Subject: Walking puppy for the autumn range

We supply toys to supermarkets and need a toy robot puppy for children of three and up. Switched on, it should walk forward on its own four legs, bark, play tunes and light two blue eyes behind a dark face. Ears and tail must be soft. Colours are white with light blue and black details, which must not wear off.

We expect to sell 200,000 a year. The aim is US$4.00 ex works without cells.

The carton allows 190 mm length, 125 mm width and 160 mm height. Keep it under 260 g with cells. It runs at 3 V from two AA cells (IEC LR6: up to 14.5 x 50.5 mm, with a pip of at least 1 mm). We want three hours of walking from alkaline cells, with a rated draw of 1.8 W, and at least 40 mm/s on a hard floor. Switched off, it should stand on a 15° slope.

Children are rough. Ears, tail, face and the trim on the legs must each stand a 90 N pull. The back must carry 110 N pressed down at the shoulders, and a paw 20 N pushed forward or back. Holding a leg while it walks must not break anything. The toy must pass EN 71-1 and EN 62115, and the cells must be reachable only with a tool. Use is indoors and dry, on dusty floors.

It will be built by a general toy works with a toolroom, plastics and rubber moulding, metal pressing, painting, printing, sewing and assembly lines. Die casters, turners, spring makers, wire benders and electronics assemblers are close by.

## Design

## What the child and the floor ask

Three loads set the structure.

- **Leaning:** 110 N over the shoulders puts up to 55 N on each front leg.
- **Forcing a paw:** 20 N at the sole, 53 mm below the leg's axis, is 1.06 N m.
- **Pulling:** 90 N on ear, tail, face or leg trim.

Walking itself is light work. With 2.3 N of weight and a grip of 0.5, the paws push with about 1.1 N.

## One motor for four legs

| Choice | Taken | Alternative | Why it loses |
|---|---|---|---|
| Drive | one motor, two opposed cranks | one motor a side | the sides drift out of step unless sensed; costs a second motor |
| Motor | lengthwise, with a crown gear | across the trunk | can and shaft are 34 mm long against 15.1 mm over the flats; with the linkage outside, the toy grows from 109 to about 128 mm wide, over the limit |
| Hind legs | link from the crank shaft | gears to a second crank | 63 mm between axes leaves 44 mm to fill with idlers where the motor lies |
| Cells | abreast in the belly | end to end | a 101 mm row runs into the front legs' guide pin |
| Colour | separate coloured mouldings | paint | paint wears and adds handling |

## Making the paws step

Each front leg rides on an eccentric with 2.5 mm throw. Its slotted arm slides on a fixed pin 14 mm from the shaft, so it swings asin(2.5/14) = 10.3° each way while the eccentric lifts and lowers it. The pin lies toward the toes, so the paw is down on its backward stroke.

Each hind leg rocks on a fixed axle. A second eccentric, a quarter turn from the crank, drives its 14 mm arm through the link and keeps it in step with the diagonal front leg.

A step is 2 × 53 × sin 10.3° = 19 mm. I count on 17 mm, or 34 mm a turn. For 40 mm/s the shaft must turn at 71 rpm. A 130-size motor runs at 9,600 rpm under its rated load, so the reduction may be 136 at most. Gears of 8:24, 10:32, 10:32 and 10:38 give 116.7, hence 82 rpm and about 46 mm/s.

**Torque.** The floor needs 1.1 N × 53 mm × 2.5/14 = 10 mN m at the shaft, before friction. The motor gives 0.7 mN m × 116.7 × 0.9⁴ = 54 mN m.

**Bearings.** Nylon journals of 6.8 mm run in the gearbox walls. At 55 N on about 3.8 mm of length they see 2 MPa, or about 5 MPa when one front leg carries most of the load.

**Shaft.** It is a 4 mm steel hexagon. At the gearbox wall, 55 N × 32.5 mm / 6.7 mm³ = 270 MPa, against roughly 400 MPa yield for drawn free-cutting steel. A plastic shaft of this size would fail, so steel runs on inside the cranks.

## When a leg is held

A stalled motor would heat up and drain the cells. The output gear therefore drives the shaft through a sprung dog clutch with 45° ramps. The spring presses with about 13 N as the dog rides out. At 4.55 mm mean radius that is 60 mN m before friction; with friction I estimate slip at 80 to 130 mN m. With the eccentric square to the link, the link then carries up to 130/2.5 = 52 N. Toward the ends of the swing the same torque presses harder, and that peak has still to be worked out.

At the ends of a leg's swing the eccentric stands in line with the link, and the clutch cannot help. There 20 N at the sole puts 20 × 53/14 = 76 N in the link. Its H section buckles at about 160 N.

## Trunk, cells and balance

The cells lie side by side in a box above the belly door, low and behind the shoulders, to balance the head. The gearbox stands above them on pegs in both trunk shells. A rib under each shell's back sits 0.2 mm or less over the gearbox roof, so the roof takes part of a leaning hand's load off the pegs.

A captive M2.5 screw in a steel nut closes the door.

## Trim that cannot be pulled off

- **Ears:** each soft ring turns on a hard plug screwed from inside the head. Its 8 mm bore would have to stretch by 130% to pass the 18.4 mm plug.
- **Tail:** its root is trapped in the trunk's seam and its strap loops round a screw post. The 4.2 mm stalk carries 90/13.9 = 6.5 MPa; the rubber bears 20.
- **Visor:** two fins loop round the head's screw posts.
- **Hub caps:** two stout hooks each, at about 25 MPa under 90 N.

## Pieces, materials and processes

At 200,000 a year moulds pay for themselves, and the price aim favours pieces that serve both sides: rings, caps, cranks, links, carriers and eccentrics. In the linkage, the round bearings pair unlike plastics, greased; the gears are all acetal.

| Pieces | Material | Process and what it asks |
|---|---|---|
| Trunk, head and leg shells, trim, switch knob, eye holder, battery box and door, gearbox case and lid | ABS | injection moulding; walls near 1 mm, draft, cored screw posts |
| Visor | smoked PC | injection moulding; slides for the fins' eyes |
| Ears | TPU | injection moulding |
| Tail | natural rubber | compression moulding, parted on the middle plane |
| Gears, clutch dog, cranks, links | acetal | injection moulding |
| Carriers, hip eccentrics | PA6 | injection moulding |
| Crank shaft | 11SMnPb30 | sawn from hexagon bar, ends grooved |
| Springs | spring steel | coiled |
| Contacts | DC01, nickel plated | stamped and dimpled |
| Board | FR4 | etched, machine placed |

Bought parts are the motor, a 28 mm speaker, slide switch, two 5 mm LEDs, steel pins, push-on washers, a nut, connectors and screws. The 22 pan-head tapping screws are all 2.3 x 8.

## Wires and board

A 36 x 19 mm board sits on a shelf behind the cells. It is to carry a 1.1 A resettable fuse, and a transistor whose gate is all that the switch works; neither is drawn yet. Four sockets differ in ways or series, so each plug has a socket of its own size. The head's four leads lie in forks on the gearbox lid, clear of the link, and rise through the hollow neck.

## Building it and opening it

1. Build the drive upward from the right crank. Once the washers are on the guide pin it handles as one piece.
2. Fit contacts, nut and board to the battery box.
3. Screw an ear and its plug to each head shell from inside, then close the head round speaker, eyes and visor.
4. Lay everything in the right trunk shell, plug in, add patch and tail, and close with four screws from the left.
5. Snap on the rings, then fit legs, hub screws and caps.
6. Fit cells and door, and test.

For repair, two pins pushed into slots at the rear of a leg's hub free its cap and give access to the hub screw.

## Check against the brief

| Target | Verdict |
|---|---|
| 190 x 125 x 160 mm | met: 168 x 109 x 141 with the ears hanging |
| 260 g with cells | met: design mass 200 g; the pieces add up to nearer 230 |
| AA cells to 14.5 x 50.5 mm, pip from 1 mm | met: the bay is 29.6 x 55.6 mm, and dimpled contacts reach a 1 mm pip |
| 3 V, 1.8 W rated | to be measured; an estimated 0.6 A × 3 V = 1.8 W leaves nothing in hand; about 0.9 A while the clutch slips |
| Three hours | to be tested; 0.4 A × 3 h = 1.2 Ah; the rated 0.6 A would take 1.8 Ah, more than alkaline AA cells usually give at that current, so walking must stay near 0.4 A |
| 40 mm/s | to be tested; 46 worked out |
| 15° slope | to be tested; tips at an estimated 28° |
| Bark, tunes, two blue eyes | to be tested; speaker and two blue LEDs are fitted; the board's sound chip is not drawn |
| 90 N pulls | to be tested; fixings above |
| 110 N on the back | to be tested; the shaft has about 1.5 in hand at 55 N a leg, but yields at some 82 N on one, so a lean to one side must be calculated first and may call for a stronger steel |
| 20 N at a paw | to be tested; see below |
| Held leg | to be tested; the clutch slips except at the swing's ends, where the link's peak load is not yet known |
| Soft ears and tail, lasting colour | met: TPU and rubber, coloured through |
| Cells behind a tool | met: a captive M2.5 cross-head screw holds the door |
| Dusty floors | to be tested; the gearbox has windows beside the motor |
| EN 71-1, EN 62115 | to be tested |
| US$4.00 | not costed; served by one motor, shared pieces, thin walls, one pan-head tapping screw size and no paint |

Still open: the nylon square that turns each leg sees about 25 MPa in torsion at 20 N on the sole, which is close for moist nylon. Before release it needs a larger section or a glass-filled grade.

Trade-offs I accept:

- Ribs are 0.9 to 1.2 mm thick on skins near 1 mm, so faint sink marks may show.
- The motor runs whenever the switch is on; there is no automatic off.
- The hind paws are not lifted by a crank, so carpet needs a trial.

design.py (build123d, millimetres) builds the pieces and their assembly, and ends with product, the parts list, where each made piece names the folder of its shop programs. Its other words: bodies: what moves as one, the first standing still; joins: how the copies of a body hold; joints: a tree, each at 0 in the pose drawn; holds_by: the pair that keeps a setting, or hand, or load; stops: copies that meet at the end of a range; loops: pins that close a linkage; couples: gears, screws, belts and cables; cables: drawn only; order: each copy with the way it comes from, and how far; show: about six seconds of the product at work; along: threaded on before the wire is fixed; limbs: a latch, tab or flap that bends as part of its piece; yearly: how many are made in a year; spec: the ratings, loads, sizes and flows of such a product; drives: what moves each axis. Part 1 of 3:

FILE: design.py
"""Walking robot puppy: one motor, two cranks, four rigid legs, soft ears and tail, lit eyes and a voice.

x points to the dog's left, y to its rear and z up; y = 0 is the shoulder axis. A pair of numbers is (y, z), as seen
from the side. Shells are drawn where they sit, as their outside less their inside; round pieces stand on their own z.
"""

import functools
import math

from build123d import *


# ---- Skeleton
AXIS_Z, HIP_Y = 53, 63
SHOULDER, HIP = (0, AXIS_Z), (HIP_Y, AXIS_Z)
THROW, ARM = 2.5, 14  # throw of the eccentrics, and lever of each leg: the legs swing 21 degrees
CRANK_ANGLE = 100  # of the left crank, up from the rear; it turns backward, and here the weight changes paws
GUIDE_ANGLE = 225  # the guide pin lies toward the toes, so that a front paw is down for just its backward stroke
HIP_ANGLE, HIND_TRAIL = CRANK_ANGLE - 90, 2  # the hind leg's eccentric keeps it in step with the diagonal front leg

# ---- Mouldings and screws
WALL, RIB, STRUT, DRAFT = 1.0, 0.9, 1.2, 0.6  # a strut is a rib that stands free
LAP, LAP_LIP, LEAD_IN = 0.5, 0.5, 0.4  # the step in each seam, the lip outside it, and the chamfer of pegs and sockets
ROOT, SHUT_OFF = WALL / 2, 4  # the radius of inside corners, and the lean of faces on which a mould's halves shut
GAP = 0.15  # between mouldings that meet
PLAY, SLACK = 0.15, 0.2  # a moulding on a steel pin, and on another moulding
FAR = 45  # beyond any skin
SCREW_D, PILOT, PASS, BOSS, WELL = 2.3, 1.8, 2.5, 4.6, 4.8
SCREW, LINK_SCREW = 8, 6  # all pan heads have one length, and go two diameters or more into each boss
WELL_TUBE = WELL + 2 * RIB
SPIGOT, WELL_FLOOR = 1.0, 2.3  # a boss enters the tube opposite; the screw's head bears here
LINE_WIDTH, LINE_DEPTH = 0.9, 0.2  # panel lines
LIGHT_HOOK, STOUT_HOOK, BARB = (4, 1.0), (5.2, 1.8), 0.6  # width and thickness; two stout hooks bear 90 N

# ---- Trunk; rows: y, half width, belly, back, fullness above and below the leg axes
TRUNK = [
    (-34.5, 3, 50.5, 56, 2, 2), (-33.7, 10, 45, 62, 2.1, 2.1), (-31, 18.5, 39, 69, 2.2, 2.2), (-26.5, 25.5, 33.5, 75, 2.3, 2.4),
    (-19.5, 31, 28, 80.5, 2.4, 2.6), (-10, 34, 24.5, 85, 2.5, 2.8), (1, 35, 23.5, 87.3, 2.6, 3), (12, 33.5, 25.3, 86.8, 2.6, 3),
    (22, 30, 28, 84.5, 2.6, 2.9), (31, 27.5, 29.7, 81, 2.8, 2.8), (40, 29.5, 30, 79.7, 3, 2.8), (50, 33, 28, 82.3, 2.9, 3),
    (61, 34.5, 25.4, 84.5, 2.8, 3.2), (72, 34, 25, 84, 2.7, 3), (81, 31.5, 27.5, 80.5, 2.5, 2.8), (87.5, 26, 32, 73.5, 2.4, 2.5),
    (91.8, 18, 38.5, 66, 2.2, 2.2), (93.9, 10, 45, 59.5, 2.1, 2.1), (94.5, 3, 50.3, 55, 2, 2)]
# The raised bib round the neck; side outline: y, z, fullness across
BIB = [(-36, 64.5, 2.8), (-34.3, 71, 2.8), (-27, 79, 2.8), (-16, 87, 2.8), (-5, 91, 3), (5, 90, 3), (11, 84, 2.8), (7, 75, 2.6),
       (-6, 65, 2.6), (-20, 58, 2.6), (-31, 58.5, 2.6)]
BIB_CENTRE, BIB_HALF = (-14, 74), 19
BELLY_LINE = [(-36, 39.5), (-25, 40.5), (-13, 30.5), (0, 29.5), (12, 31), (22, 39.5), (30, 51.3), (44, 51.3)]
WAIST_LINE = [(29.5, 47.3), (44, 47.3)]
TRUNK_SCREWS = [(-23.5, 44.5), (14.5, 79), (75, 75.5), (77, 33)]  # the last, behind the hind leg
TIP_WALL = 1.3
SEAT_X, SEAT_FLOOR, RING_D, RING_X, RING_DISH = 28.5, 1.1, 41.4, 32.2, 0.8  # a lifted front shank passes over the ring's rim
RING_TURNS = {SHOULDER: -10, HIP: 190}  # each ring's tab points to the waist
RING_BORE, RING_HOOK, RING_CATCH = 20, 16.2, 22.2  # behind the hub
RING_TAB = (1.5, 4, 2)  # how far it stands out, its width, and its underside
SEAT_TONGUE, RING_KEY, KEY_PLAY = 7, 17.7, 0.3  # the width of the tongue that bears each hook's ledge, and the keys beside it
SHOULDER_HOLE, COLLAR_X, COLLAR_WALL = 14.5, 24, 1.3  # the front stem circles in its hole; the hind one runs in a collar
SEAT_HUBS, SEAT_WINDOW, SEAT_SPOKE = {SHOULDER: 10.4, HIP: 6}, 19.3, 2.6  # radii of the openings under each ring, and the width of the spokes between them
MOUNTS, MOUNT_D = [(13, 66.5), (51, 71)], 3.2  # the gearbox's pegs
BRACE_X, BRACE_TOP = 15, 77  # the wires lie between the gearbox and these braces
BOX_RIBS, BACK_RIB = (22, 41.5), (23, 2)  # the last stands on the gearbox's roof: its y, and where it starts
PLATE_Z, PLATE_SIZE, PLATE_FRONT, PLATE_CROWN, PLATE_BACK, PLATE_LUG_X = 50.3, (41, 14.2), -36.4, 48, -27.3, 9
PLATE = Plane((0, PLATE_BACK, PLATE_Z), (1, 0, 0), (0, -1, 0))
PATCH = [(0, 26), (7, 27.2), (14, 31), (19.3, 36.5), (19.8, 45), (19.3, 57), (17.5, 68), (10.5, 74.8), (0, 76.5)]  # x, y
PATCH_PROUD, PATCH_FEET, PATCH_LUG, PATCH_PARTING = 0.4, (47, 62), (4, 5), 68
PATCH_LUGS = [(20, 43, 72.9), (19.3, 61, 77.3)]  # x, y, underside
NECK_Y, NECK_D, NECK_KEY, NECK_SHELF, NECK_FLANGE = -13, 24, 15, 74.5, 1.5  # the hexagon key and its shelf

# ---- Head; side outline: y, z, fullness across
HEAD = [(-13, 88, 2.2), (-26, 82.5, 2.2), (-39, 79.3, 2.3), (-51, 80, 2.4), (-60, 86.5, 2.5), (-64, 98.5, 2.6), (-61.5, 110, 2.6),
        (-54, 118.5, 2.5), (-45.5, 123.3, 2.6), (-39.5, 129, 2.6), (-33, 136, 2.6), (-24, 140, 2.6), (-14, 141, 2.6), (-3, 138.5, 2.6),
        (6.5, 130.5, 2.5), (11.3, 116.5, 2.4), (8.5, 103.5, 2.3), (-1, 94, 2.2)]
HEAD_CENTRE, HEAD_HALF, HEAD_CHEEK = (-19, 113), 28, 2.25
VISOR_EDGE = [(-35.5, 143), (-34.3, 134), (-31.9, 121.5), (-32.4, 112.5), (-37.2, 106.3), (-45, 101.6), (-54, 94.8), (-61.2, 88.2), (-68, 81)]
VISOR_WALL = 1.05
VISOR_FINS, FIN_X, FIN_EYE = [((8, 18), (14.3, 17.3)), ((-35.8, 15), (-27.2, 15))], -1.3, 8.6  # roots of the brow's and the chin's fin
VISOR_TABS = [(25.7, -8, 3.2), (22.3, -20, 9.3)]  # outer face, place and tip
JAW_LINE = [(14, 116), (4.5, 116), (-3, 104.5), (-24, 94), (-35, 90), (-41.5, 84), (-43, 77)]
HEAD_SCREWS = [(-22.5, 134), (-47.5, 87.5), (2, 128.5)]
SOUND_SLOTS, SOUND_SLOT = (-38, -33.5, -29), (18, 1.6)
SPEAKER = Plane((0, -29.3, 89.5), (1, 0, 0), (0, math.sin(math.radians(20)), -math.cos(math.radians(20))))
SPEAKER_D, SPEAKER_H, SPEAKER_RIM, SPEAKER_EDGE, SPEAKER_RIBS = 28, 5, 2, 1.1, (-7, 7)
FACE = Plane((0, -27, 112), (1, 0, 0), (0, -math.cos(math.radians(30)), math.sin(math.radians(30))))  # z is the line of sight
EYE_X, EYE_BRIDGE, EYE_WIDTH, EYE_FOOT, LED_D = 11.5, 9, 8.4, 24, 5  # the holder
EAR_AT, EAR_X, EAR_TILT = (-12.3, 121.2), 25, 11
EAR_HUB, EAR_THICK, EAR_FLOOR, EAR_LENGTH, EAR_WIDTH, EAR_FLAP = 26, 6.6, 5.2, 47.5, 20.6, (2.9, 5.9)
PLUG_D, PLUG_UNDER, EAR_WEB = 18.4, EAR_FLOOR + 0.25, 1.6
PLUG_JOURNAL, PLUG_SPIGOT, PLUG_SCREW_SEAT, EAR_SEAT = 7.5, 1.2, 2.4, 1.6  # the journal's diameter, and depths in the head's wall

# ---- Tail and switch; tail sections: y, z, diameter, rise of the stalk
TAIL = [(86.8, 67.3, 12, 42), (90.8, 71.8, 9.6, 50), (94.6, 77.6, 7, 61), (97.5, 84.5, 5.2, 74), (98.7, 91.5, 4.3, 88), (98.2, 98.5, 4.2, 98)]
TAIL_BALL, TAIL_BALL_D = (97.6, 102.5), 13.4
TAIL_GROOVES, TAIL_GROOVE_D = [(90.7, 78.4), (92.5, 80.8), (94, 83.3)], 1.4  # across the front of the stalk
TAIL_ROOT = Plane((0, 89.7, 70), (1, 0, 0), (0, math.cos(math.radians(30)), math.sin(math.radians(30))))
TAIL_KEY, TAIL_FLANGE, TAIL_STRAP, TAIL_EYE = 6, (12, 3.4), (6, 3), 11.4  # hexagon neck, flange, and the strap to a screw post
SWITCH = Plane((0, 90.4, 36), (1, 0, 0), (0, math.cos(math.radians(33)), -math.sin(math.radians(33))))
SWITCH_BODY, SWITCH_LEVER, SWITCH_TRAVEL, SWITCH_DEPTH = (8.6, 4.4, 4.5), (2, 1.5, 4), 2, 5
KNOB_D, KNOB_PROUD, KNOB_FLANGE, KNOB_DEPTH = 7, 3.4, (12, 8.6), 2.7

# ---- Legs, from the hub's centre; shank outline: y, z, fullness across
LEG_X, SPLAY = 40.3, 5  # the seam leans out toward the paw
HUB_FLOOR = 1.2
HUB_D, HUB_IN, HUB_OUT, CAP_D, CAP_RISE = 32, -6.7, 7.6, 24, 2.3
SHANK_HALF, TOE_HALF, TOE_MIDDLE, TOE_STEP = 11, 8.6, 3.1, 1.3
LEGS = {
    "front": dict(
        shank=[(-2, -11, 1.9), (-10.5, -14, 2.1), (-19, -20.3, 2.4), (-26, -27.3, 2.8), (-29, -33.8, 3), (-25, -42.5, 3), (-16.5, -51.3, 3),
               (-7, -51.2, 3), (0, -47, 2.7), (5.5, -39.5, 2.5), (8, -29.5, 2.4), (7.7, -20, 2.2), (4.5, -13, 1.9)],
        centre=(-10.5, -34), toes=(-21.5, -42.7), toe_r=10.2, screw=(-11, -34), wall=WALL),
    "hind": dict(
        shank=[(0, -11.5, 1.9), (-7, -15.5, 1.9), (-10, -25.5, 2.3), (-11, -35.5, 2.8), (-7.5, -43, 2.8), (0, -49.5, 2.8), (10, -52, 2.8),
               (18.3, -48.5, 2.7), (21.5, -40, 2.7), (20, -30, 2.6), (15, -20.3, 2.4), (7.5, -13.5, 2)],
        centre=(6, -35.5), toes=(1, -43.6), toe_r=9.7, screw=(6, -35), wall=0.95)}
KEY, KEY_CORNER, KEY_TOP, CUP_D = 5.8, 0.6, -0.4, 20.4  # the carrier's square in the hub, and the cup under the cap
CAP_HOOK_AT, CAP_CATCH, RELEASE_SLOT = 7, -1.6, (1.4, -3.4)  # the hooks above and below the screw; width and end of the slots that free them
CAP_HEEL = (9.95, 3, 4)  # face, width and depth: it bears on the cup's wall, so that the cap can't slide off its hooks

# ---- Drive: 8 : 24, 10 : 32, 10 : 32, 10 : 38 = 116.7, greased
MODULE, BACKLASH, SHIFT = 0.5, 0.06, 0.3
MOTOR_TEETH, CROWN_TEETH, PINION_TEETH, WHEEL_TEETH, OUTPUT_TEETH = 8, 24, 10, 32, 38
GEAR_SLOPES = (36, -9, 44)  # from each axle to the next, crank first
GEAR_PIN, GEAR_PIN_LENGTH, GEAR_HUB = 1.5, 18, 3.4
WHEEL_WIDTH, PINION_WIDTH, PINION_COLLAR = 2, 5, (5.2, 1.2)  # the output gear meshes before the clutch spring is pressed
THIRD_X, SECOND_X, CROWN_X = -3.5, -6.5, -7.4  # right faces
CROWN_ROOT, CROWN_TIP, CROWN_RADII, CROWN_END = -2.75, -1.75, (5.8, 6.8), 5  # its long hub keeps it from tilting
OUTPUT_X, OUTPUT_WIDTH, DOG_D, DOG_TOOTH, DOG_RAMP, DOG_TEETH = -0.7, 2.6, 12, 0.6, 45, 6
CASE_IN, CASE_WALL, CASE_BOSS, CASE_FLOOR = 7.7, 0.95, 11.5, 49.1
CASE_OUT = CASE_IN + CASE_WALL
CASE_SHOULDER, CASE_NOSE = 20, [(-8, 61), (-15.4, 48), (-11, 40.2), (0, 45)]  # round the output gear and the guide pin
CASE_SCREWS = [(-13.3, 48), (20, 73.7), (51, 50.5)]
MOTOR_D, MOTOR_FLATS, MOTOR_LENGTH, MOTOR_BOSS, MOTOR_SHAFT, MOTOR_SHAFT_LENGTH, MOTOR_TAG = 20.1, 15.1, 25, 6.1, 2, 9, 6.6
MOTOR_WINDOW, MOTOR_PADS = (13, 12), (2, 18.5)  # the pads hold the can's flats, so far behind its face
LEAD_D, LEAD_FORKS = 0.9, [(60, 74.8), (34, 70.4), (5, 66.3)]  # forks on the lid keep the head's leads off the link
HEXAGON, SHAFT_END, JOURNAL, JOURNAL_X = 4, 23.5, 6.8, 5.5
SHAFT_NECK, SHAFT_GROOVES, SHAFT_GROOVE, SHAFT_LEAD = 3.8, (2, 4), 1, 1  # the corners between the grooves are barbs
SOCKET_CORNERS = 4.4  # of the crank's hexagon, which the barbs bite
ECCENTRIC, CRANK_X = 12, (15.8, 24.9)  # the steel shaft runs on inside the crank
GATE_FLAT = THROW + ECCENTRIC / 2 - 0.6  # keeps the gate's scar, 0.5 high at most, off the link
ECCENTRIC_CORES = [(5.2, 0, 3.4), (3, 3.3, 2.6), (3, -3.3, 2.6)]  # x, y, diameter
LINK_X, LINK_DEPTH, LINK_EYE, LINK_PEG, LINK_HEAD = (11.65, 15.65), 4.5, 1.4, 4.6, 6.5
LINK_BELLY, LINK_TAPERS = 5.4, (8, 18)  # an H section, wider between the eyes: it buckles at 160 N, three times the clutch's force
CUP_WALL, CUP_END, FRONT_ARM, STEM_D, STEM_CORE = 1.4, 27.2, (7, 2.4), 8, 4.2
HIND_ARM, THRUST_RIBS, THRUST_R = (9.6, 7), (30, 90, 150), 5.6  # the arm's hub and end; the ribs run on the shell's collar
GUIDE_PIN, GUIDE_LENGTH, GUIDE_WASHER, AXLE, AXLE_LENGTH = 2, 45, (6, 0.3), 3, 30
CLUTCH_SPRING = dict(wire=0.7, outer=6.4, active_coils=2.5, free_length=6.8, fitted_length=JOURNAL_X + OUTPUT_X)

# ---- Battery bay for two AA cells (IEC LR6, 14.5 x 50.5 at most, with a pip of 1 at least), and the board
CELL_D, CELL_LENGTH, CELL_X, CELL_Z = 14.3, 50.3, 7.35, 39
BAY_HALF, BAY_Y, BAY_TOP, BAY_PARTING = 14.8, (13.2, 68.8), 46.6, 20
CONTACT, CONTACT_Z, CONTACT_EDGE, CONTACT_GAP, CONTACT_BARB = 0.25, (33.5, BAY_TOP), 14.6, 1, 0.55
DIMPLE_D, DIMPLE = 2.4, 0.7  # it reaches the shortest pip, but not a reversed cell
LIP, LIP_AT, LIP_RAMP = (4.4, 1.0), CONTACT + 0.72, 30
BAY_WINDOW, GUSSET = (18, 49), 1.6  # in the roof, which the gearbox covers; how far the side walls run on under the shelf
POLE_X, POLE_Y = (CONTACT_EDGE + CONTACT_GAP) / 2, CELL_Z - CONTACT_Z[0]
TAG_WIDTH, TAG_TOP, TAG_HOLE_D = 3.4, 52, 1.5
TAG_HOLE, BRIDGE_HOLE = (0, TAG_TOP - CONTACT_Z[0] - TAG_WIDTH / 2 - 0.1), (0, POLE_Y)  # the die's pilots enter these
CELL_SPRING = dict(wire=0.4, outer=4.8, active_coils=4, free_length=9.5, fitted_length=BAY_Y[1] - BAY_Y[0] - CELL_LENGTH - 2 * CONTACT - DIMPLE)
DOOR = [(0, 3), (4, 3.25), (6, 11.6), (15.05, 12.1), (15.05, 69.4), (0, 70.3)]  # x, y; each edge leans 3 degrees or more, for the trunk's moulds
DOOR_SCREW_Y, DOOR_SEAT, DOOR_TONGUE, DOOR_VENTS, DOOR_RIBS = 7.7, 28, (16, 6, 28.7), (15.5, 19), (22, 61)
DOOR_SCREW, DOOR_NECK, DOOR_HOLE = (2.5, 8), (1.85, 4.5), 2.15  # M2.5; its thread is wound through the door's hole, and then can't drop out
NUT, NUT_Z, NUT_BOSS = (5, 2), 32, 7.6  # ISO 4032 M2.5
KEEPER_X, KEEPER_GAP = -6, 0.6  # the gearbox's rib over the nut: where it starts, and its room over the screw's tip
DOOR_SPINE = (14.8, 66.7, 35.3)  # from, to, top; it runs into the tongue
BOARD, BOARD_CORNER, BOARD_AT = (36, 19, 1.0), 2, (80.3, 53.7)
BOARD_SCREWS = [(-13.3, 3.5), (13.3, 3.5)]
# JST series: pitch, hole, a socket's length beyond its pins, its width and height, and the height of the plug in it
SERIES = {"PH": (2, 0.75, 3.9, 4.5, 6, 8), "ZH": (1.5, 0.73, 3, 3.5, 4.5, 5.6)}
SOCKETS = {"power": (-13.6, -5.5, 2, "PH"), "motor": (-5.6, -5.5, 3, "PH"), "head": (4.4, -5.5, 4, "PH"), "switch": (13.4, -5.5, 2, "ZH")}

UP = (Align.CENTER, Align.CENTER, Align.MIN)
DOWN = (Align.CENTER, Align.CENTER, Align.MAX)


# ---- Places that follow from the sizes
def tan(degrees):
    return math.tan(math.radians(degrees))


def polar(at, length, degrees):
    return at[0] + length * math.cos(math.radians(degrees)), at[1] + length * math.sin(math.radians(degrees))


def bearing(a, b):
    return math.degrees(math.atan2(b[1] - a[1], b[0] - a[0]))


def spacing(teeth):
    return MODULE * (teeth + PINION_TEETH) / 2


def meshed(turn, teeth, slope):
    """The turn at which a pinion's teeth lie in the gaps of a wheel."""
    return slope + 180 - (180 - (slope - turn) * teeth) / PINION_TEETH


BELLY = min(row[2] for row in TRUNK)
GUIDE = polar(SHOULDER, ARM, GUIDE_ANGLE)
LINK_LENGTH = math.dist(SHOULDER, polar(HIP, ARM, 90 + HIND_TRAIL))
THIRD = polar(SHOULDER, spacing(OUTPUT_TEETH), GEAR_SLOPES[0])
SECOND = polar(THIRD, spacing(WHEEL_TEETH), GEAR_SLOPES[1])
CROWN = polar(SECOND, spacing(WHEEL_TEETH), GEAR_SLOPES[2])
THIRD_TURN = meshed(CRANK_ANGLE, OUTPUT_TEETH, GEAR_SLOPES[0])
SECOND_TURN = meshed(THIRD_TURN, WHEEL_TEETH, GEAR_SLOPES[1])
CROWN_TURN = meshed(SECOND_TURN, WHEEL_TEETH, GEAR_SLOPES[2])
MOTOR_TURN = (180 - CROWN_TURN * CROWN_TEETH) / MOTOR_TEETH
MOTOR_Y, MOTOR_Z = CROWN[0] + 12.5, CROWN[1]
MOTOR_END = MOTOR_Y + MOTOR_LENGTH
CASE_ROOF = MOTOR_Z + MOTOR_D / 2 + 0.2
KEY_SHOULDER, KEY_END = LEG_X + HUB_IN, LEG_X + KEY_TOP
CUP_FLOOR, CAP_SEAT = KEY_TOP + WALL + HUB_FLOOR, HUB_OUT - 1
BORE_END = KEY_END - SCREW - 0.5
FRONT_X, HIND_X = CRANK_X[0] + GAP, CASE_OUT + 0.25  # the carriers' inner faces
WASHER_X, GUIDE_END = FRONT_X + FRONT_ARM[1] + SLACK, GUIDE_LENGTH / 2 + 0.3
NECK_BOTTOM = NECK_SHELF - STRUT / 2 - GAP - NECK_FLANGE
CROWN_BACK, CROWN_D = CROWN_ROOT - CROWN_X - WALL, 2 * CROWN_RADII[1] + 0.2
SHELF_END = BOARD_AT[0] + BOARD_SCREWS[0][1] + BOSS / 2 + 0.8
DOOR_TONGUE_END = DOOR[-1][1] + 2.2
DOOR_SCREW_TIP = DOOR_SEAT - WALL + DOOR_SCREW[1]
# snap hooks: outer face, root, catch, width, thickness
RING_HOOKS = (RING_HOOK, 0, RING_CATCH - SEAT_X - SLACK, *LIGHT_HOOK)  # strained 1.6% on the way in
CAP_HOOKS = ((STOUT_HOOK[1] - BARB) / 2, 0, CAP_CATCH - CAP_SEAT - SLACK, *STOUT_HOOK)  # 1.9%


def crank_pin(side):
    return polar(SHOULDER, side * THROW, CRANK_ANGLE)


def link_pin(side):
    return polar(SHOULDER, side * THROW, HIP_ANGLE)


def front_swing(side):
    return bearing(crank_pin(side), GUIDE) % 360 - GUIDE_ANGLE


def hind_swing(side):
    reach = math.dist(link_pin(side), HIP)
    return bearing(HIP, link_pin(side)) % 360 - 90 - math.degrees(math.acos((reach**2 + ARM**2 - LINK_LENGTH**2) / (2 * reach * ARM)))


def link_peg(side):
    return polar(HIP, ARM, 90 + hind_swing(side))


def across(at, turn=0, side=1, x=0):
    """Places a round piece on an axis across the dog, its own z pointing out to that side."""
    return Pos(0, *at) * Rot(turn, 0, 0) * Rot(0, 0, 90 - 90 * side) * Plane.YZ.offset(x).location


def ear_place(side):
    return Pos(0, *EAR_AT) * Rot(0, 0, 90 - 90 * side) * Pos(EAR_X, 0, 0) * Rot(0, -EAR_TILT, 0) * Plane.YZ.location


def leg_axis(kind, side):
    return (crank_pin(side), front_swing(side)) if kind == "front" else (HIP, hind_swing(side))


def leg_place(kind, side):
    at, swing = leg_axis(kind, side)
    return Pos(side * LEG_X, *at) * Rot(swing, 0, 0)


def seam_x(at):
    """Where a left leg's seam lies at that height."""
    return -at[1] * tan(SPLAY)


# ---- Skins
def lofted(rings, depth, axis):
    """A smooth solid through rings of points, or the one that lies depth under its surface."""
    last, count, wires, steps = len(rings) - 1, len(rings[0]), [], [0]
    for k in range(count):
        steps.append(steps[-1] + (rings[last // 2][(k + 1) % count] - rings[last // 2][k]).length)
    for i, ring in enumerate(rings):
        along = [(rings[min(i + 1, last)][k] - p).normalized() if i < last else Vector() for k, p in enumerate(ring)]
        along = [a + (p - rings[i - 1][k]).normalized() if i else a for (k, p), a in zip(enumerate(ring), along)]
        around = [(ring[(k + 1) % count] - p).normalized() + (p - ring[k - 1]).normalized() for k, p in enumerate(ring)]
        points = [p - t.cross(a).normalized() * depth for p, t, a in zip(ring, around, along)]
        if i in (0, last):
            level = sum(p.dot(axis) for p in points) / count
            points = [p + axis * (level - p.dot(axis)) for p in points]
        wires.append(Wire([Edge.make_spline(points, periodic=True, parameters=steps)]))
    return Solid.make_loft(wires)


def pebble(outline, centre, half, depth, cheek=2, splay=0):
    """A rounded body with that side outline, half wide to each side at its centre."""
    rings = []
    for k in range(-7, 8):
        out = math.sin(math.radians(12.5 * k))
        flat = [Vector(centre) + (Vector(y, z) - Vector(centre)) * (1 - abs(out) ** n) ** (1 / cheek) for y, z, n in outline]
        rings.append([Vector(half * out - tan(splay) * p.Y, p.X, p.Y) for p in reversed(flat)])
    return lofted(rings, depth, Vector(1, 0, tan(splay)).normalized())


@functools.cache
def trunk(depth=0):
    rings = []
    for y, half, belly, back, above, below in TRUNK:
        ring = []
        for k in range(24):
            c, s = polar((0, 0), 1, 187.5 - 15 * k)
            n, rise = (above, back - AXIS_Z) if s > 0 else (below, AXIS_Z - belly)
            r = (abs(c) ** n + abs(s) ** n) ** (-1 / n)
            ring.append(Vector(half * r * c, y, AXIS_Z + rise * r * s))
        rings.append(ring)
    return lofted(rings, depth, Vector(0, 1, 0))


@functools.cache
def head(depth=0):
    return pebble(HEAD, HEAD_CENTRE, HEAD_HALF, depth, HEAD_CHEEK)


def bib(depth=0):
    return pebble(BIB[8:] + BIB[:8], BIB_CENTRE, BIB_HALF, depth)


# ---- Features that many mouldings share
def cone(plane, d, length, draft=DRAFT, corner=0):
    """d across on the plane, where its edge may be rounded, and wider by the draft along its normal."""
    solid = Solid.make_cone(d / 2, d / 2 + length * tan(draft), length, plane) if draft else Solid.make_cylinder(d / 2, length, plane)
    return solid.fillet(corner, solid.faces().sort_by(Axis(plane.origin, plane.z_dir))[0].edges()) if corner else solid


def post(at, d, start, end=FAR, draft=DRAFT, corner=0):
    """A boss or hole along x."""
    return cone(Plane((start, *at), (0, 0, -1), (end - start, 0, 0)), d, abs(end - start), draft, corner)


def pilot(at, way, depth):
    """The hole in which a screw cuts its thread, from its mouth inward."""
    return cone(Plane(at, z_dir=way), PILOT + 0.1, depth, -DRAFT)


def lead_in(plane, d):
    """The chamfer at the mouth of a hole that runs along the plane's normal."""
    return Solid.make_cone(d / 2 + 2 * LEAD_IN, d / 2 - LEAD_IN, 3 * LEAD_IN, plane.offset(-LEAD_IN))


def peg(plane, d, length):
    """d across on the plane, narrower by the draft along its normal, and chamfered at the tip."""
    tip = d / 2 - length * tan(DRAFT)
    return plane.location * turned((0, 0), (d / 2, 0), (tip, length - LEAD_IN), (tip - LEAD_IN, length), (0, length))


def wedge(plane, long, wide, length, draft=DRAFT):
    """long by wide on the plane, and larger by the draft along its normal."""
    grown = 2 * length * tan(draft)
    with BuildPart() as blade:
        with BuildSketch(plane.offset(length).reverse()):
            Rectangle(long + grown, wide + grown)
        extrude(amount=length, taper=draft)
    return blade.part


def rib(at, long, high, start, turn=0, draft=DRAFT):
    """A rib along x, long by high at its tip and thicker toward the skin."""
    return wedge(Plane(across(at, turn, x=start)), long, high, FAR - start, draft)


def block(x, y, z):
    """A box between those limits."""
    return Solid.make_box(x[1] - x[0], y[1] - y[0], z[1] - z[0], Plane((x[0], y[0], z[0])))


def turned(*profile):
    """A polygon of (radius, z), revolved about z; a corner's third number is its radius."""
    with BuildPart() as piece:
        with BuildSketch(Plane.XZ) as section:
            Polygon(*[corner[:2] for corner in profile], align=None)
            for r, z, radius in [corner for corner in profile if len(corner) > 2]:
                fillet(section.vertices().sort_by_distance((r, z, 0))[0], radius)
        revolve(axis=Axis.Z)
    return piece.part


def hexagon(plane, flats, length, draft=0):
    """A hexagon bar with its flats toward the plane's x, larger by the draft along its normal."""
    with BuildPart() as bar:
        with BuildSketch(plane):
            RegularPolygon(flats / 2, 6, major_radius=False, rotation=30)
        extrude(amount=length, taper=-draft)
    return bar.part


def both_sides(half):
    return [*half, *((-x, y) for x, y in reversed(half) if x)]


def on_side(plane, y=0, z=0):
    """A point of a tilted plane's own y and z, as seen from the side."""
    return tuple(plane.from_local_coords((0, y, z)))[1:]


def slope(plane):
    return bearing((0, 0), tuple(plane.y_dir)[1:])


def left_half(solid, past=0):
    return solid & block((-past, 2 * FAR), (-200, 200), (-200, 200))


def panel_line(points, floor):
    """The cutter of a shallow groove in a skin."""
    with BuildPart() as cutter:
        with BuildSketch(Plane.YZ):
            with BuildLine():
                FilletPolyline(*points, radius=7) if len(points) > 2 else Line(*points)
                offset(amount=LINE_WIDTH / 2)
            make_face()
        extrude(amount=FAR, both=True)
        add(floor, mode=Mode.SUBTRACT)
    return cutter.part


def screw_wells(spots, side, seam=0):
    """What the screws take out of a half shell's outside. They go in from the left; on the right a like well cores the post."""
    if side > 0:
        return [post(at, WELL, seam + WELL_FLOOR) for at in spots]
    return [post(at, WELL, SCREW - WELL_FLOOR + 1.5) for at in spots]


def screw_posts(spots, side):
    posts = []
    for at in spots:
        if side > 0:
            posts.append(post(at, WELL_TUBE, 0) - post(at, BOSS + GAP, SPIGOT, -1, 3) - post(at, PASS, -1, WELL_FLOOR + 1, 0))
        else:
            floor = SCREW - WELL_FLOOR + 1.5
            posts.append(post(at, BOSS, -SPIGOT, floor) + post(at, WELL_TUBE, floor - WALL) - pilot((-2, *at), (1, 0, 0), floor + 3))
    return posts


def spigots(spots, side):
    """Room in the outside for the bosses that stand over the seam."""
    return [post(at, BOSS - 0.1, 1, -SPIGOT, -DRAFT) for at in spots if side < 0]


def tongue(skin, seam=Plane.YZ):
    """What one half's outside gains beyond the seam: the inner part of its wall."""
    return skin(LAP_LIP + 0.05) & seam.location * block((-200, 200), (-200, 200), (-LAP, 0.2))


def rebate(skin, seam=Plane.YZ):
    """What the other half's inside gains, to take that tongue."""
    return skin(LAP_LIP) & seam.location * block((-200, 200), (-200, 200), (-1, LAP + 0.05))


def handed(solid, side):
    return solid if side > 0 else solid.mirror(Plane.YZ)


def shell(outside, inside):
    with BuildPart() as moulding:
        add(outside)
        add(inside, mode=Mode.SUBTRACT)
    return moulding.part


def snap_hook(outer, root, catch, wide, thick, flare=0):
    """A hook that hangs from root, with a barb that points along x at catch and has a 20 degree lead-in."""
    tip = catch - 2
    with BuildPart() as hook:
        with BuildSketch(Plane.XZ):
            foot = [(outer, root - 2 * flare)] if flare else []
            Polygon((outer - thick - 0.05, root), (outer - thick + 0.1, tip), (outer - 0.05, tip), (outer + BARB, catch - 0.3),
                    (outer + BARB, catch), (outer, catch), *foot, (outer + flare, root), align=None)
        extrude(amount=wide / 2, both=True)
    return hook.part


# ---- Trunk
def patch_prism(grown, bottom=PATCH_PARTING):
    with BuildPart() as prism:
        with BuildSketch(Plane.XY.offset(bottom)):
            with BuildLine():
                middle = (0, (PATCH[0][1] + PATCH[-1][1]) / 2)
                Spline(*[polar(p, grown, bearing(middle, p)) for p in both_sides(PATCH)], periodic=True)
            make_face()
        extrude(amount=25, dir=(0, 0, 1))
    return prism.part


def door_prism(grown):
    with BuildPart() as prism:
        with BuildSketch(Plane.XY.offset(BAY_PARTING)) as outline:
            Polygon(*both_sides(DOOR), align=None)
            fillet([v for v in outline.vertices() if abs(v.X) > 1], 1.5)
            if grown:
                offset(amount=grown, kind=Kind.INTERSECTION)
        extrude(amount=CELL_Z - BAY_PARTING, dir=(0, 0, 1))
    return prism.part


def tapered_slot(plane, long, wide, depth, lean=1):
    """A round-ended slot across the seam, a little wider there so that it leaves the mould."""
    end, r = (long - wide) / 2, wide / 2
    with BuildPart() as slot:
        with BuildSketch(plane):
            with BuildLine():
                Polyline((end, r), (0, r + end * tan(lean)), (-end, r))
                ThreePointArc((-end, r), (-end - r, 0), (-end, -r))
                Polyline((-end, -r), (0, -r - end * tan(lean)), (end, -r))
                ThreePointArc((end, -r), (end + r, 0), (end, r))
            make_face()
        extrude(amount=depth, dir=plane.z_dir)
    return slot.part


def neck_shelf():
    """The neck is keyed to its hexagon."""
    return rib((NECK_Y + 1, NECK_SHELF), NECK_D, STRUT, 0) - hexagon(Plane((0, NECK_Y, NECK_SHELF - 2)), NECK_KEY + SLACK, 4)


def brace(at):
    foot = at[1] + MOUNT_D / 2 + RIB - GAP
    return rib((at[0], (foot + BRACE_TOP) / 2), STRUT, BRACE_TOP - foot, BRACE_X)


def braced_socket(at):
    """It takes one of the gearbox's pegs."""
    mouth = CASE_OUT + 0.1
    with BuildPart() as socket:
        add(post(at, MOUNT_D + 2 * RIB + GAP, mouth))
        add(brace(at))
        fillet([edge for edge in socket.edges(Select.NEW) if edge.length > FAR / 4], ROOT)
        add([post(at, MOUNT_D + GAP, CASE_OUT, draft=-DRAFT), lead_in(Plane(across(at, x=mouth)), MOUNT_D + GAP)], mode=Mode.SUBTRACT)
    return socket.part


def trunk_openings():
    """The openings in the seam, for neck, back patch, door, switch knob and tail."""
    return [cone(Plane((0, NECK_Y, NECK_SHELF + 1.5), (0, 1, 0), (0, 0, 1)).rotated((0, 0, 30)), NECK_D + 2 * GAP, 20, 0),
            patch_prism(GAP, 72),
            door_prism(GAP),
            tapered_slot(SWITCH.offset(-3), KNOB_D + SWITCH_TRAVEL + 0.5, KNOB_D + 0.4, 6, SHUT_OFF),
            hexagon(TAIL_ROOT.offset(-3), TAIL_KEY + 0.1, 6)]


@functools.cache
def trunk_skin():
    with BuildPart() as skin:
        add(left_half(trunk()))
        add(left_half(bib()))
        for line in (BELLY_LINE, WAIST_LINE):
            add(panel_line(line, trunk(LINE_DEPTH)), mode=Mode.SUBTRACT)
        for axis in RING_TURNS:
            add(post(axis, RING_D + 2 * GAP, SEAT_X, draft=2), mode=Mode.SUBTRACT)
        add(post(SHOULDER, SHOULDER_HOLE, SEAT_X - SEAT_FLOOR, draft=1), mode=Mode.SUBTRACT)
        add(post(GUIDE, GUIDE_PIN, GUIDE_END + WALL, draft=1), mode=Mode.SUBTRACT)
    return skin.part


@functools.cache
def trunk_room():
    with BuildPart() as room:
        add(left_half(trunk(WALL), 2))
        # the tips of chest and rump, and the belly at the gate, are thicker, so that they fill
        for tip, inward in (((TRUNK[0][0], 0), (1, 0)), ((TRUNK[-1][0], 0), (-1, 0)), ((0, BELLY), (0, 1))):
            split(bisect_by=Plane((0, *tip), z_dir=(-tan(1), *inward)).offset(TIP_WALL))
        add(left_half(bib(WALL), 2))
        # ribs that hook over the battery box, one through which a hand on the back bears on the gearbox, and the neck's shelf and bulkhead
        hooks = [rib((y, BAY_TOP - 3), STRUT, 12, BAY_HALF - 2) - block((0, BAY_HALF + WALL + 0.35), (y - 2, y + 2), (0, BAY_TOP + WALL + 0.1)) for y in BOX_RIBS]
        back = rib((BACK_RIB[0], CASE_ROOF + CASE_WALL + 0.1 + 6), STRUT, 12, BACK_RIB[1])
        bulkhead = rib((NECK_Y + NECK_D / 2 + 1, NECK_SHELF + 10), STRUT, 20, NECK_KEY / 2)
        add([*hooks, back, bulkhead + neck_shelf()], mode=Mode.SUBTRACT)
        fillet(room.edges(Select.NEW), ROOT)
        # rounded roots of the posts in back and rump, of the pegs' braces and of the switch's pocket
        long, wide, high = SWITCH_BODY
        switch, tilt = on_side(SWITCH, z=-SWITCH_DEPTH - high / 2), slope(SWITCH)
        add([*(post(at, WELL_TUBE, CASE_OUT) for at in TRUNK_SCREWS[1:]), *map(brace, MOUNTS), rib(switch, wide + 2, high + 2, 2.7, tilt)], mode=Mode.SUBTRACT)
        fillet(room.edges(Select.NEW), ROOT)
        bore = rib(switch, wide - 0.6, high + 0.2, 2, tilt, -DRAFT)
        add(bore.fillet(ROOT, bore.edges().sort_by(SortBy.LENGTH)[-4:]) & trunk(WALL + 0.1))
        add(rib(switch, wide + 0.2, high + 0.2, 2, tilt, -DRAFT) & block((0, long / 2 + 0.05), (0, 200), (0, 200)))
        for opening in trunk_openings():
            add(opening)
        add(tapered_slot(PLATE, PLATE_SIZE[0] + 2 * GAP, PLATE_SIZE[1] + 2 * GAP, 12))
        # seats of the rings on four ribbed spokes, with a ledge for each hook
        for (axis, turn), mount in zip(RING_TURNS.items(), MOUNTS):
            hub, ledge = SEAT_HUBS[axis], RING_HOOK + GAP + STRUT / 2
            add(post(axis, RING_D + 2 * (GAP + WALL), SEAT_X - SEAT_FLOOR, draft=2), mode=Mode.SUBTRACT)
            with BuildSketch(Plane(across(axis, x=SEAT_X - 2))):
                Circle(SEAT_WINDOW)
                Circle(hub, mode=Mode.SUBTRACT)
                with PolarLocations(0, 2, 45, 180):
                    Rectangle(RING_D, SEAT_SPOKE, mode=Mode.SUBTRACT)
                with PolarLocations(ledge + 2, 2, turn):
                    Rectangle(4, SEAT_TONGUE, mode=Mode.SUBTRACT)
                with Locations(Vector(mount) - Vector(axis)):
                    Circle(MOUNT_D + 1.5, mode=Mode.SUBTRACT)
                if axis == SHOULDER:
                    with PolarLocations(ARM + 2, 1, GUIDE_ANGLE):
                        Rectangle(10, ARM + 4, mode=Mode.SUBTRACT)
            extrude(amount=3)
            for way in (0, 180):
                add(rib(polar(axis, ledge, turn + way), STRUT, LIGHT_HOOK[0] + 1, RING_CATCH, turn), mode=Mode.SUBTRACT)
            first = hub + GAP if axis == SHOULDER else STEM_D / 2 + 0.5
            for way in (45, 135, 225, 315):
                add(rib(polar(axis, (first + RING_D / 2) / 2, way), RING_D / 2 - first, STRUT, COLLAR_X + 0.3, way), mode=Mode.SUBTRACT)
        # the collar in which the hind leg runs, and the braced socket that bears the guide pin's end
        bore, mouth = STEM_D + 2 * (KEY_SHOULDER - COLLAR_X) * tan(DRAFT) + SLACK, WASHER_X + GUIDE_WASHER[1] + 0.4
        add(post(HIP, bore + 2 * COLLAR_WALL, COLLAR_X), mode=Mode.SUBTRACT)
        add([post(HIP, bore, COLLAR_X - 0.1, SEAT_X + 1, -DRAFT), lead_in(Plane(across(HIP, x=COLLAR_X)), bore)])
        add([post(GUIDE, GUIDE_PIN + PLAY + 2 * COLLAR_WALL, mouth), rib(GUIDE, STRUT, ARM + 3, COLLAR_X - 0.7, GUIDE_ANGLE)], mode=Mode.SUBTRACT)
        add([post(GUIDE, GUIDE_PIN + PLAY, GUIDE_END, mouth - 0.1), lead_in(Plane(across(GUIDE, x=mouth)), GUIDE_PIN + PLAY)])
        # sockets for the gearbox's pegs, braced to the back
        add([braced_socket(at) for at in MOUNTS], mode=Mode.SUBTRACT)
        # the rib behind the chest plate
        add(rib((PLATE_BACK + 0.3 + STRUT / 2, PLATE_Z + 5), STRUT, 7, PLATE_LUG_X - 2), mode=Mode.SUBTRACT)
    return room.part


def trunk_halves(side):
    """The left shell has the tongue of the seam, and the right one its rebate."""
    with BuildPart() as outside:
        add([trunk_skin(), *spigots(TRUNK_SCREWS, side)])
        if side > 0:
            add([tongue(skin) for skin in (trunk, bib)])
        add(screw_wells(TRUNK_SCREWS, side), mode=Mode.SUBTRACT)
    with BuildPart() as inside:
        add(trunk_room())
        if side < 0:
            add([rebate(skin) - neck_shelf() for skin in (trunk, bib)])
        add(screw_posts(TRUNK_SCREWS, side), mode=Mode.SUBTRACT)
    return handed(outside.part, side), handed(inside.part, side)


def make_left_trunk_shell():
    return shell(*trunk_halves(1))


def make_right_trunk_shell():
    return shell(*trunk_halves(-1))


def back_patch_halves():
    lugs = [(x * way, y, under) for x, y, under in PATCH_LUGS for way in (1, -1)]
    dx, dy = PATCH_LUG[0] / 2, PATCH_LUG[1] / 2
    with BuildPart() as outside:
        add(patch_prism(0) & trunk(-PATCH_PROUD))
        for x, y, under in lugs:  # lugs under the shells' edges
            add(block((x - dx, x + dx), (y - dy, y + dy), (PATCH_PARTING, 90)) & trunk(WALL + 0.1))
    with BuildPart() as inside:
        add(trunk(WALL - PATCH_PROUD))
        for x, y, under in lugs:
            add(wedge(Plane((x, y, under)), *PATCH_LUG, 12, 1), mode=Mode.SUBTRACT)
        for y in PATCH_FEET:  # feet that stand on the gearbox
            add(wedge(Plane((0, y, CASE_ROOF + CASE_WALL + 0.1)), 2 * CASE_IN, RIB, 12), mode=Mode.SUBTRACT)
    return outside.part, inside.part


def make_back_patch():
    return shell(*back_patch_halves())


def plate_crown(depth):
    with BuildPart() as crown:
        with Locations((0, PLATE_FRONT + PLATE_CROWN, PLATE_Z + 2)):
            Sphere(PLATE_CROWN - depth, rotation=(0, 0, 90))
    return crown.part


def chest_plate_halves():
    long, high = PLATE_SIZE
    with BuildPart() as outside:
        with BuildSketch(PLATE):
            SlotOverall(long, high)
        extrude(amount=12, taper=DRAFT)
        add(plate_crown(0), mode=Mode.INTERSECT)
        fillet(outside.faces().filter_by(GeomType.SPHERE).edges(), 1.3)
        for x in (PLATE_LUG_X, -PLATE_LUG_X):  # lugs behind the shells' edges
            with BuildSketch(PLATE):
                with Locations((x, 0)):
                    Rectangle(WALL + 0.2, high + 3.6)
            add(extrude(amount=12, taper=DRAFT, mode=Mode.PRIVATE) & trunk(WALL + 0.1))
    with BuildPart() as inside:
        with BuildSketch(PLATE.offset(-1)):
            SlotOverall(long - 2 * WALL, high - 2 * WALL)
        extrude(amount=13, taper=DRAFT)
        add(plate_crown(WALL), mode=Mode.INTERSECT)
        fillet(inside.faces().filter_by(GeomType.SPHERE).edges(), ROOT)
    return outside.part, inside.part


def make_chest_plate():
    return shell(*chest_plate_halves())


def make_flank_ring():
    r, high = RING_D / 2, RING_X - SEAT_X
    face, (wide, thick) = high - RING_DISH, LIGHT_HOOK
    with BuildPart() as ring:
        with BuildSketch(Plane.XZ) as section:
            Polygon((RING_BORE / 2, face - RIB), (r - 3.7, face - RIB), (r - 2.7, high - WALL), (r - 1.1, high - WALL), (r - WALL, 0), (r, 0),
                    (r - 0.15, high), (r - 3.1, high), (r - 4.1, face), (RING_BORE / 2, face), align=None)
            fillet(section.vertices().group_by(Axis.Y)[-1], 1.2)
            fillet(section.vertices().sort_by_distance((r - 1.1, high - WALL, 0))[0], ROOT)
        revolve(axis=Axis.Z)
        with BuildSketch(Plane.XY.offset(RING_TAB[2])):  # the tab toward the waist
            with Locations((r + RING_TAB[0] - 1.2, 0)):
                Rectangle(2.4, RING_TAB[1])
        extrude(amount=1.3, taper=5)
        with PolarLocations(0, 2):  # each hook hangs from a pad that stands on the seat
            add(wedge(Plane((RING_HOOK + (BARB - thick) / 2, 0, 0)), thick + BARB + 0.2, wide + 0.2, high - WALL))
            add(snap_hook(*RING_HOOKS))
            for way in (1, -1):  # keys, webbed to the rim, straddle the seat's tongue, so that no twist takes a hook off its ledge
                y = way * ((SEAT_TONGUE + STRUT) / 2 + KEY_PLAY)
                add(wedge(Plane((RING_KEY, y, -SEAT_FLOOR)), STRUT, STRUT, SEAT_FLOOR + face))
                add(wedge(Plane(((RING_KEY + r - WALL) / 2, y, 0)), r - WALL - RING_KEY, RIB, face))
    return ring.part


def make_tail():
    r, back = TAIL_FLANGE[0] / 2, TAIL_FLANGE[1]
    with BuildPart() as tail:
        for y, z, d, rise in TAIL:
            with BuildSketch(Plane((0, y, z), (0, *polar((0, 0), 1, rise - 90)), (0, *polar((0, 0), 1, rise)))):
                Circle(d / 2)
        loft()
        with BuildSketch(Plane.YZ):
            with Locations(*TAIL_GROOVES):
                Circle(TAIL_GROOVE_D / 2)
        extrude(amount=TAIL_BALL_D, both=True, mode=Mode.SUBTRACT)
        add(trunk(-0.05), mode=Mode.SUBTRACT)
        with Locations((0, *TAIL_BALL)):
            Sphere(TAIL_BALL_D / 2, rotation=(0, 90, 0))
        under_ball = tail.edges().sort_by_distance((0, TAIL_BALL[0], TAIL_BALL[1] - TAIL_BALL_D / 2))
        fillet([edge for edge in under_ball if edge.bounding_box().size.Z < 2 and edge.center().Z > TAIL[-2][1]], 1)
        add(hexagon(TAIL_ROOT.offset(-3), TAIL_KEY, 3.6))
        add(TAIL_ROOT.location * turned((0, -back), (r, -back), (r, -WALL - 1), (0, -WALL - 0.6)))
        anchor, root = TRUNK_SCREWS[2], on_side(TAIL_ROOT, z=-back - 1.8)
        with BuildSketch(Plane.YZ):  # the strap ends in an eye round the screw post
            SlotCenterPoint((Vector(anchor) + Vector(root)) / 2, root, TAIL_STRAP[0])
            with Locations(anchor):
                Circle(TAIL_EYE / 2)
        extrude(amount=TAIL_STRAP[1] / 2, both=True)
        add([post(anchor, WELL_TUBE + SLACK, 0), post(anchor, BOSS + SLACK, 0, -FAR)], mode=Mode.SUBTRACT)
    return tail.part

def make_switch_knob():
    top = KNOB_DEPTH + KNOB_PROUD
    with BuildPart() as knob:
        with BuildSketch():
            Circle(KNOB_D / 2)
        extrude(amount=top, taper=1)
        fillet(knob.edges().sort_by(Axis.Z)[-1], 2.6)
        with BuildSketch():  # covers the slot from inside
            RectangleRounded(*KNOB_FLANGE, 3)
        extrude(amount=-WALL)
        with BuildSketch(Plane.XY.offset(-WALL)):  # pressed on the switch's lever
            Rectangle(SWITCH_LEVER[0] - 0.04, SWITCH_LEVER[1] - 0.04)
        extrude(amount=top - 1, mode=Mode.SUBTRACT)
    return knob.part


# ---- Head
def visor_prism(back=0, side=1, lean=DRAFT + 0.2):
    """All that lies before the visor's edge on one side; it leans forward a little, for the head shell's draft."""
    edge = [tuple(Vector(p) - Vector(tuple(FACE.z_dir)[1:]) * back) for p in VISOR_EDGE]
    with BuildSketch(Plane.YZ) as outline:
        with BuildLine():
            Spline(*edge)
            Polyline(edge[-1], (-96, 51), (-130, 150), (-39, 180), edge[0])
        make_face()
    return Solid.extrude(outline.sketch.face(), (Vector(side, 0, 0) + FACE.z_dir * tan(lean)) * FAR)


def neck_bore():
    return hexagon(Plane((0, NECK_Y, NECK_SHELF - 4)), NECK_KEY - 2 * WALL, 7)


@functools.cache
def head_skin():
    r, shelf = NECK_D / 2, STRUT / 2 + SLACK
    with BuildPart() as skin:
        add(left_half(head()))
        add(panel_line(JAW_LINE, head(LINE_DEPTH)), mode=Mode.SUBTRACT)
        neck = Pos(0, NECK_Y, NECK_SHELF) * Rot(0, 0, 180)
        add(left_half(neck * turned((0, shelf - 0.2), (r, shelf + 0.2, ROOT + WALL), (r, 23), (0, 23))))
        with BuildSketch(Plane.YZ):  # the flange under the shelf
            with Locations((NECK_Y, NECK_BOTTOM + NECK_FLANGE / 2)):
                Rectangle(NECK_D - 3, NECK_FLANGE)
        extrude(amount=r - 1.5, taper=1)
        add(left_half(hexagon(Plane((0, NECK_Y, NECK_SHELF - 1.2)), NECK_KEY, 2.4)))
        seat = Plane(ear_place(1))
        add(cone(seat, EAR_HUB + 1, 10, EAR_TILT + 4), mode=Mode.SUBTRACT)
        add(cone(seat.reverse(), EAR_HUB + 0.2, 7, EAR_TILT + 4))
        add(cone(seat.reverse(), PLUG_JOURNAL + 0.05, PLUG_SPIGOT, -EAR_TILT - 1), mode=Mode.SUBTRACT)  # the plug's socket
    return skin.part


@functools.cache
def head_room():
    r = NECK_D / 2 - WALL
    with BuildPart() as room:
        add(left_half(head(WALL), 2))
        add(Pos(0, NECK_Y, NECK_SHELF) * Rot(0, 0, 180) * turned((0, 1.6), (r, 2.1, ROOT), (r, 23), (0, 23)))
        add(neck_bore())
        seat = Plane(ear_place(1)).offset(-WALL)
        add(cone(seat, EAR_HUB + 3, 10, EAR_TILT + 4), mode=Mode.SUBTRACT)
        add(cone(seat.reverse(), EAR_HUB - 1.8, 6, EAR_TILT + 4, ROOT))
        add(cone(seat.reverse(), PLUG_D - 1, EAR_SEAT - WALL, -EAR_TILT - 4), mode=Mode.SUBTRACT)
        add(cone(seat.reverse(), PLUG_JOURNAL + 3, PLUG_SCREW_SEAT - WALL, -EAR_TILT - 4), mode=Mode.SUBTRACT)
        x, *at = Plane(ear_place(1)).offset(-(PLUG_SPIGOT + PLUG_SCREW_SEAT) / 2).origin
        add(post(at, PASS + 0.2, x - 2, x + 2, 0))
        # ribs notched for the speaker's rim, and the socket of the eye holder
        r = SPEAKER_D / 2
        speaker = SPEAKER.location * Rot(0, 0, 180) * turned(
            (0, 12), (r - 1.2, 12), (r - 1.2, 0.05), (r + 0.1, 0.05), (r + 0.1, -SPEAKER_EDGE - 0.1), (r - 1.2, -SPEAKER_EDGE - 0.1), (r - 1.2, -9), (0, -9))
        add([rib(on_side(SPEAKER, y, 3), RIB, 12, 9, slope(SPEAKER)) - speaker for y in SPEAKER_RIBS], mode=Mode.SUBTRACT)
        fillet(room.edges(Select.NEW), ROOT)
        at = on_side(FACE, z=WALL / 2)
        pocket = rib(at, EYE_WIDTH + 0.2, WALL + 0.2, EYE_FOOT - 3.5, slope(FACE), -DRAFT) & block((0, EYE_FOOT + 0.1), (-200, 0), (0, 200))
        add(rib(at, EYE_WIDTH + 2.2, WALL + 2.2, EYE_FOOT - 2.8, slope(FACE)) - pocket, mode=Mode.SUBTRACT)
        for y in SOUND_SLOTS:
            add(tapered_slot(Plane((0, y, 77)), *SOUND_SLOT, 9.5))
    return room.part


def head_halves(side):
    with BuildPart() as outside:
        add([head_skin(), *spigots(HEAD_SCREWS, side)])
        if side > 0:
            add(tongue(head))
        add(screw_wells(HEAD_SCREWS, side), mode=Mode.SUBTRACT)
    with BuildPart() as inside:
        add(head_room())
        if side < 0:
            add(rebate(head))
        add(screw_posts(HEAD_SCREWS, side), mode=Mode.SUBTRACT)
        if side > 0:  # ties the rear well to the wall
            outward = bearing(HEAD_CENTRE, HEAD_SCREWS[-1])
            add(rib(polar(HEAD_SCREWS[-1], WELL_TUBE / 2 + 0.7, outward), 2.8, WELL - 0.4, 0, outward), mode=Mode.SUBTRACT)
        add(Pos(-2, 0, 0) * visor_prism(GAP))
    return handed(outside.part, side), handed(inside.part, side)


def make_left_head_shell():
    return shell(*head_halves(1))


def make_right_head_shell():
    return shell(*head_halves(-1))


def fin_side():
    """All that lies to the right of the fins' drafted left face, in the frame of the face."""
    return wedge(Plane((FIN_X + WALL - FAR, 0, 0)), 2 * FAR, 3 * FAR, FAR)


def visor_fixings():
    """Two fins whose eyes lie round the head's screw posts, and tabs behind the shells' edges."""
    with BuildPart() as fixings:
        with BuildSketch(Plane.YZ.offset(FIN_X)):
            for screw, (low, high) in zip(HEAD_SCREWS, VISOR_FINS):
                eye = tuple(FACE.to_local_coords(Vector(0, *screw)))[1:]
                flanks = [polar(eye, FIN_EYE / 2 - 0.05, bearing(eye, at) + turn) for at, turn in ((low, 90), (high, -90))]
                Polygon(*flanks, high, (high[0], FAR), (low[0], FAR), low, align=None)
                with Locations(eye):
                    Circle(FIN_EYE / 2)
                    Circle((BOSS + SLACK) / 2, mode=Mode.SUBTRACT)
        extrude(amount=2 * WALL, dir=(1, 0, 0))
        add(fin_side(), mode=Mode.INTERSECT)
        add([wedge(Plane((side * (x - 1), y, tip)), 2, WALL, 15) for x, y, tip in VISOR_TABS for side in (1, -1)])
        add(FACE.to_local_coords(head(VISOR_WALL / 2)), mode=Mode.INTERSECT)
    return fixings.part


def visor_front():
    return FACE.to_local_coords(visor_prism(0, 1) + visor_prism(0, -1))


def make_visor():
    with BuildPart() as visor:
        add(visor_front())
        add(FACE.to_local_coords(head()), mode=Mode.INTERSECT)
        add(FACE.to_local_coords(head(VISOR_WALL)), mode=Mode.SUBTRACT)
        add(visor_fixings())
    return visor.part


def eye_holder_profile():
    """The underside of the holder's bridge, from the left foot to the middle."""
    return [(EYE_FOOT, 0), (EYE_FOOT - 5.5, 0), (EYE_X + 4.5, EYE_BRIDGE), (0, EYE_BRIDGE)]


def make_eye_holder():
    under = eye_holder_profile()
    over = [(x + (RIB if 0 < x < EYE_FOOT else 0), z + WALL) for x, z in under]
    with BuildPart() as holder:
        with BuildSketch(Plane.XZ):
            Polygon(*both_sides(under[:-1]), *reversed(both_sides(over[:-1])), align=None)
        extrude(amount=EYE_WIDTH / 2, both=True)
        with BuildSketch(Plane.XY.offset(EYE_BRIDGE + WALL)):
            with Locations((EYE_X, 0), (-EYE_X, 0)):
                Circle(LED_D / 2 + WALL)
        extrude(amount=2, taper=2)
        with Locations((EYE_X, 0, EYE_BRIDGE), (-EYE_X, 0, EYE_BRIDGE)):
            Cylinder((LED_D + PLAY) / 2, 8, mode=Mode.SUBTRACT)
    return holder.part


def make_ear():
    back, front = EAR_FLAP
    with BuildPart() as ear:
        with BuildSketch(Plane.XY.offset(back)):
            with Locations((0, 22 - EAR_LENGTH)):
                Ellipse(22, EAR_WIDTH / 2, rotation=90)
        extrude(amount=front - back)
        fillet(ear.edges().group_by(Axis.Z)[-1], 1.9)
        with BuildSketch(Plane.XY.offset(back)):  # the hollow back of the flap
            with Locations((0, 20.5 - EAR_LENGTH)):
                Ellipse(18.3, EAR_WIDTH / 2 - 2.2, rotation=90)
        extrude(amount=front - back - 1.3, mode=Mode.SUBTRACT)
        with BuildSketch(Plane.XZ) as hub:
            Polygon((0, GAP), (EAR_HUB / 2, GAP), (EAR_HUB / 2, EAR_THICK), (0, EAR_THICK), align=None)
            fillet(hub.vertices().group_by(Axis.Y)[-1].sort_by(Axis.X)[-1], 2)
        revolve(axis=Axis.Z)
        r, bore = PLUG_D / 2 + 0.5, PLUG_JOURNAL / 2 + 0.25
        add(turned((0, 0), (bore, 0), (bore, EAR_FLOOR), (r, EAR_FLOOR), (r, EAR_THICK - 0.3), (r + 0.4, EAR_THICK), (0, EAR_THICK)), mode=Mode.SUBTRACT)
        add(turned((bore + 1.3, 0), (EAR_HUB / 2 - 1.4, 0), (EAR_HUB / 2 - 1.6, EAR_FLOOR - EAR_WEB), (bore + 1.5, EAR_FLOOR - EAR_WEB)), mode=Mode.SUBTRACT)
    return ear.part


def make_ear_plug():
    under, r = PLUG_UNDER, PLUG_D / 2
    with BuildPart() as plug:
        with BuildSketch(Plane.XZ) as section:
            with BuildLine():
                Polyline((0, EAR_THICK + 0.7), (0, under), (r, under), (r, EAR_THICK + 0.1))
                TangentArc((0, EAR_THICK + 0.7), (r, EAR_THICK + 0.1), tangent=(1, 0))
            make_face()
            fillet(section.vertices().group_by(Axis.X)[-1].sort_by(Axis.Y)[-1], 0.9)
        revolve(axis=Axis.Z)
        # the journal's end is drawn into a socket of the head by a screw from inside
        add([cone(Plane.XY, PLUG_JOURNAL, under), cone(Plane.XY.reverse(), PLUG_JOURNAL, PLUG_SPIGOT, -EAR_TILT - 1)])
        add(pilot((0, 0, -PLUG_SPIGOT), (0, 0, 1), SCREW - PLUG_SCREW_SEAT + PLUG_SPIGOT + 0.6), mode=Mode.SUBTRACT)
    return plug.part


# ---- Legs
def hub(depth):
    r, band = HUB_D / 2 - depth, HUB_D / 2 * tan(SPLAY)
    with BuildPart() as barrel:
        with BuildSketch() as section:
            with BuildLine():
                Polyline((-band, r), (HUB_IN + depth, r - 0.5), (HUB_IN + depth, 0), (HUB_OUT - depth * 0.9, 0), (HUB_OUT - depth * 0.9, r - 3.5 + depth * 0.5))
                TangentArc((band, r), (HUB_OUT - depth * 0.9, r - 3.5 + depth * 0.5), tangent=(1, -0.03))
                Line((-band, r), (band, r))
            make_face()
            fillet(section.vertices().group_by(Axis.X)[0].sort_by(Axis.Y)[-1], 2 - depth)
        revolve(axis=Axis.X)
    return barrel.part


def toes(leg, depth):
    r, end = leg["toe_r"] - depth, TOE_HALF - depth
    crease = (TOE_MIDDLE - depth / 2, r - TOE_STEP)
    with BuildPart() as three:
        with BuildSketch():
            with BuildLine():
                ThreePointArc((-crease[0], crease[1]), (0, r), crease)
                for way in (1, -1):
                    TangentArc((way * crease[0], crease[1]), (way * end, 3.4), tangent=(way, -0.02))
                Polyline((end, 3.4), (end + 0.2, 0), (-end - 0.2, 0), (-end, 3.4))
            make_face()
        revolve(axis=Axis.X)
    return Pos(seam_x(leg["toes"]), *leg["toes"]) * Rot(30, 0, 0) * three.part


def shank(kind, depth):
    return pebble(LEGS[kind]["shank"][::-1], LEGS[kind]["centre"], SHANK_HALF, depth, splay=SPLAY)


@functools.cache
def leg_skin(kind, depth=0):
    with BuildPart() as skin:
        add(shank(kind, depth))
        add(Rot(90, 0, 0) * hub(depth))
        add(toes(LEGS[kind], depth))
    return skin.part


def leg_seam(way):
    """A left leg's seam, facing out (1) or in (-1)."""
    return Plane((0, 0, 0), (0, 1, 0), (way, 0, way * tan(SPLAY)))


def key(plane, size, length):
    """The square with round corners that turns a leg: size across at its tip, on the plane."""
    with BuildPart() as square:
        with BuildSketch(plane.offset(length).reverse()):
            grown = length * tan(DRAFT)
            RectangleRounded(size + 2 * grown, size + 2 * grown, KEY_CORNER + (size - KEY) / 2 + grown)
        extrude(amount=length, taper=DRAFT)
    return square.part
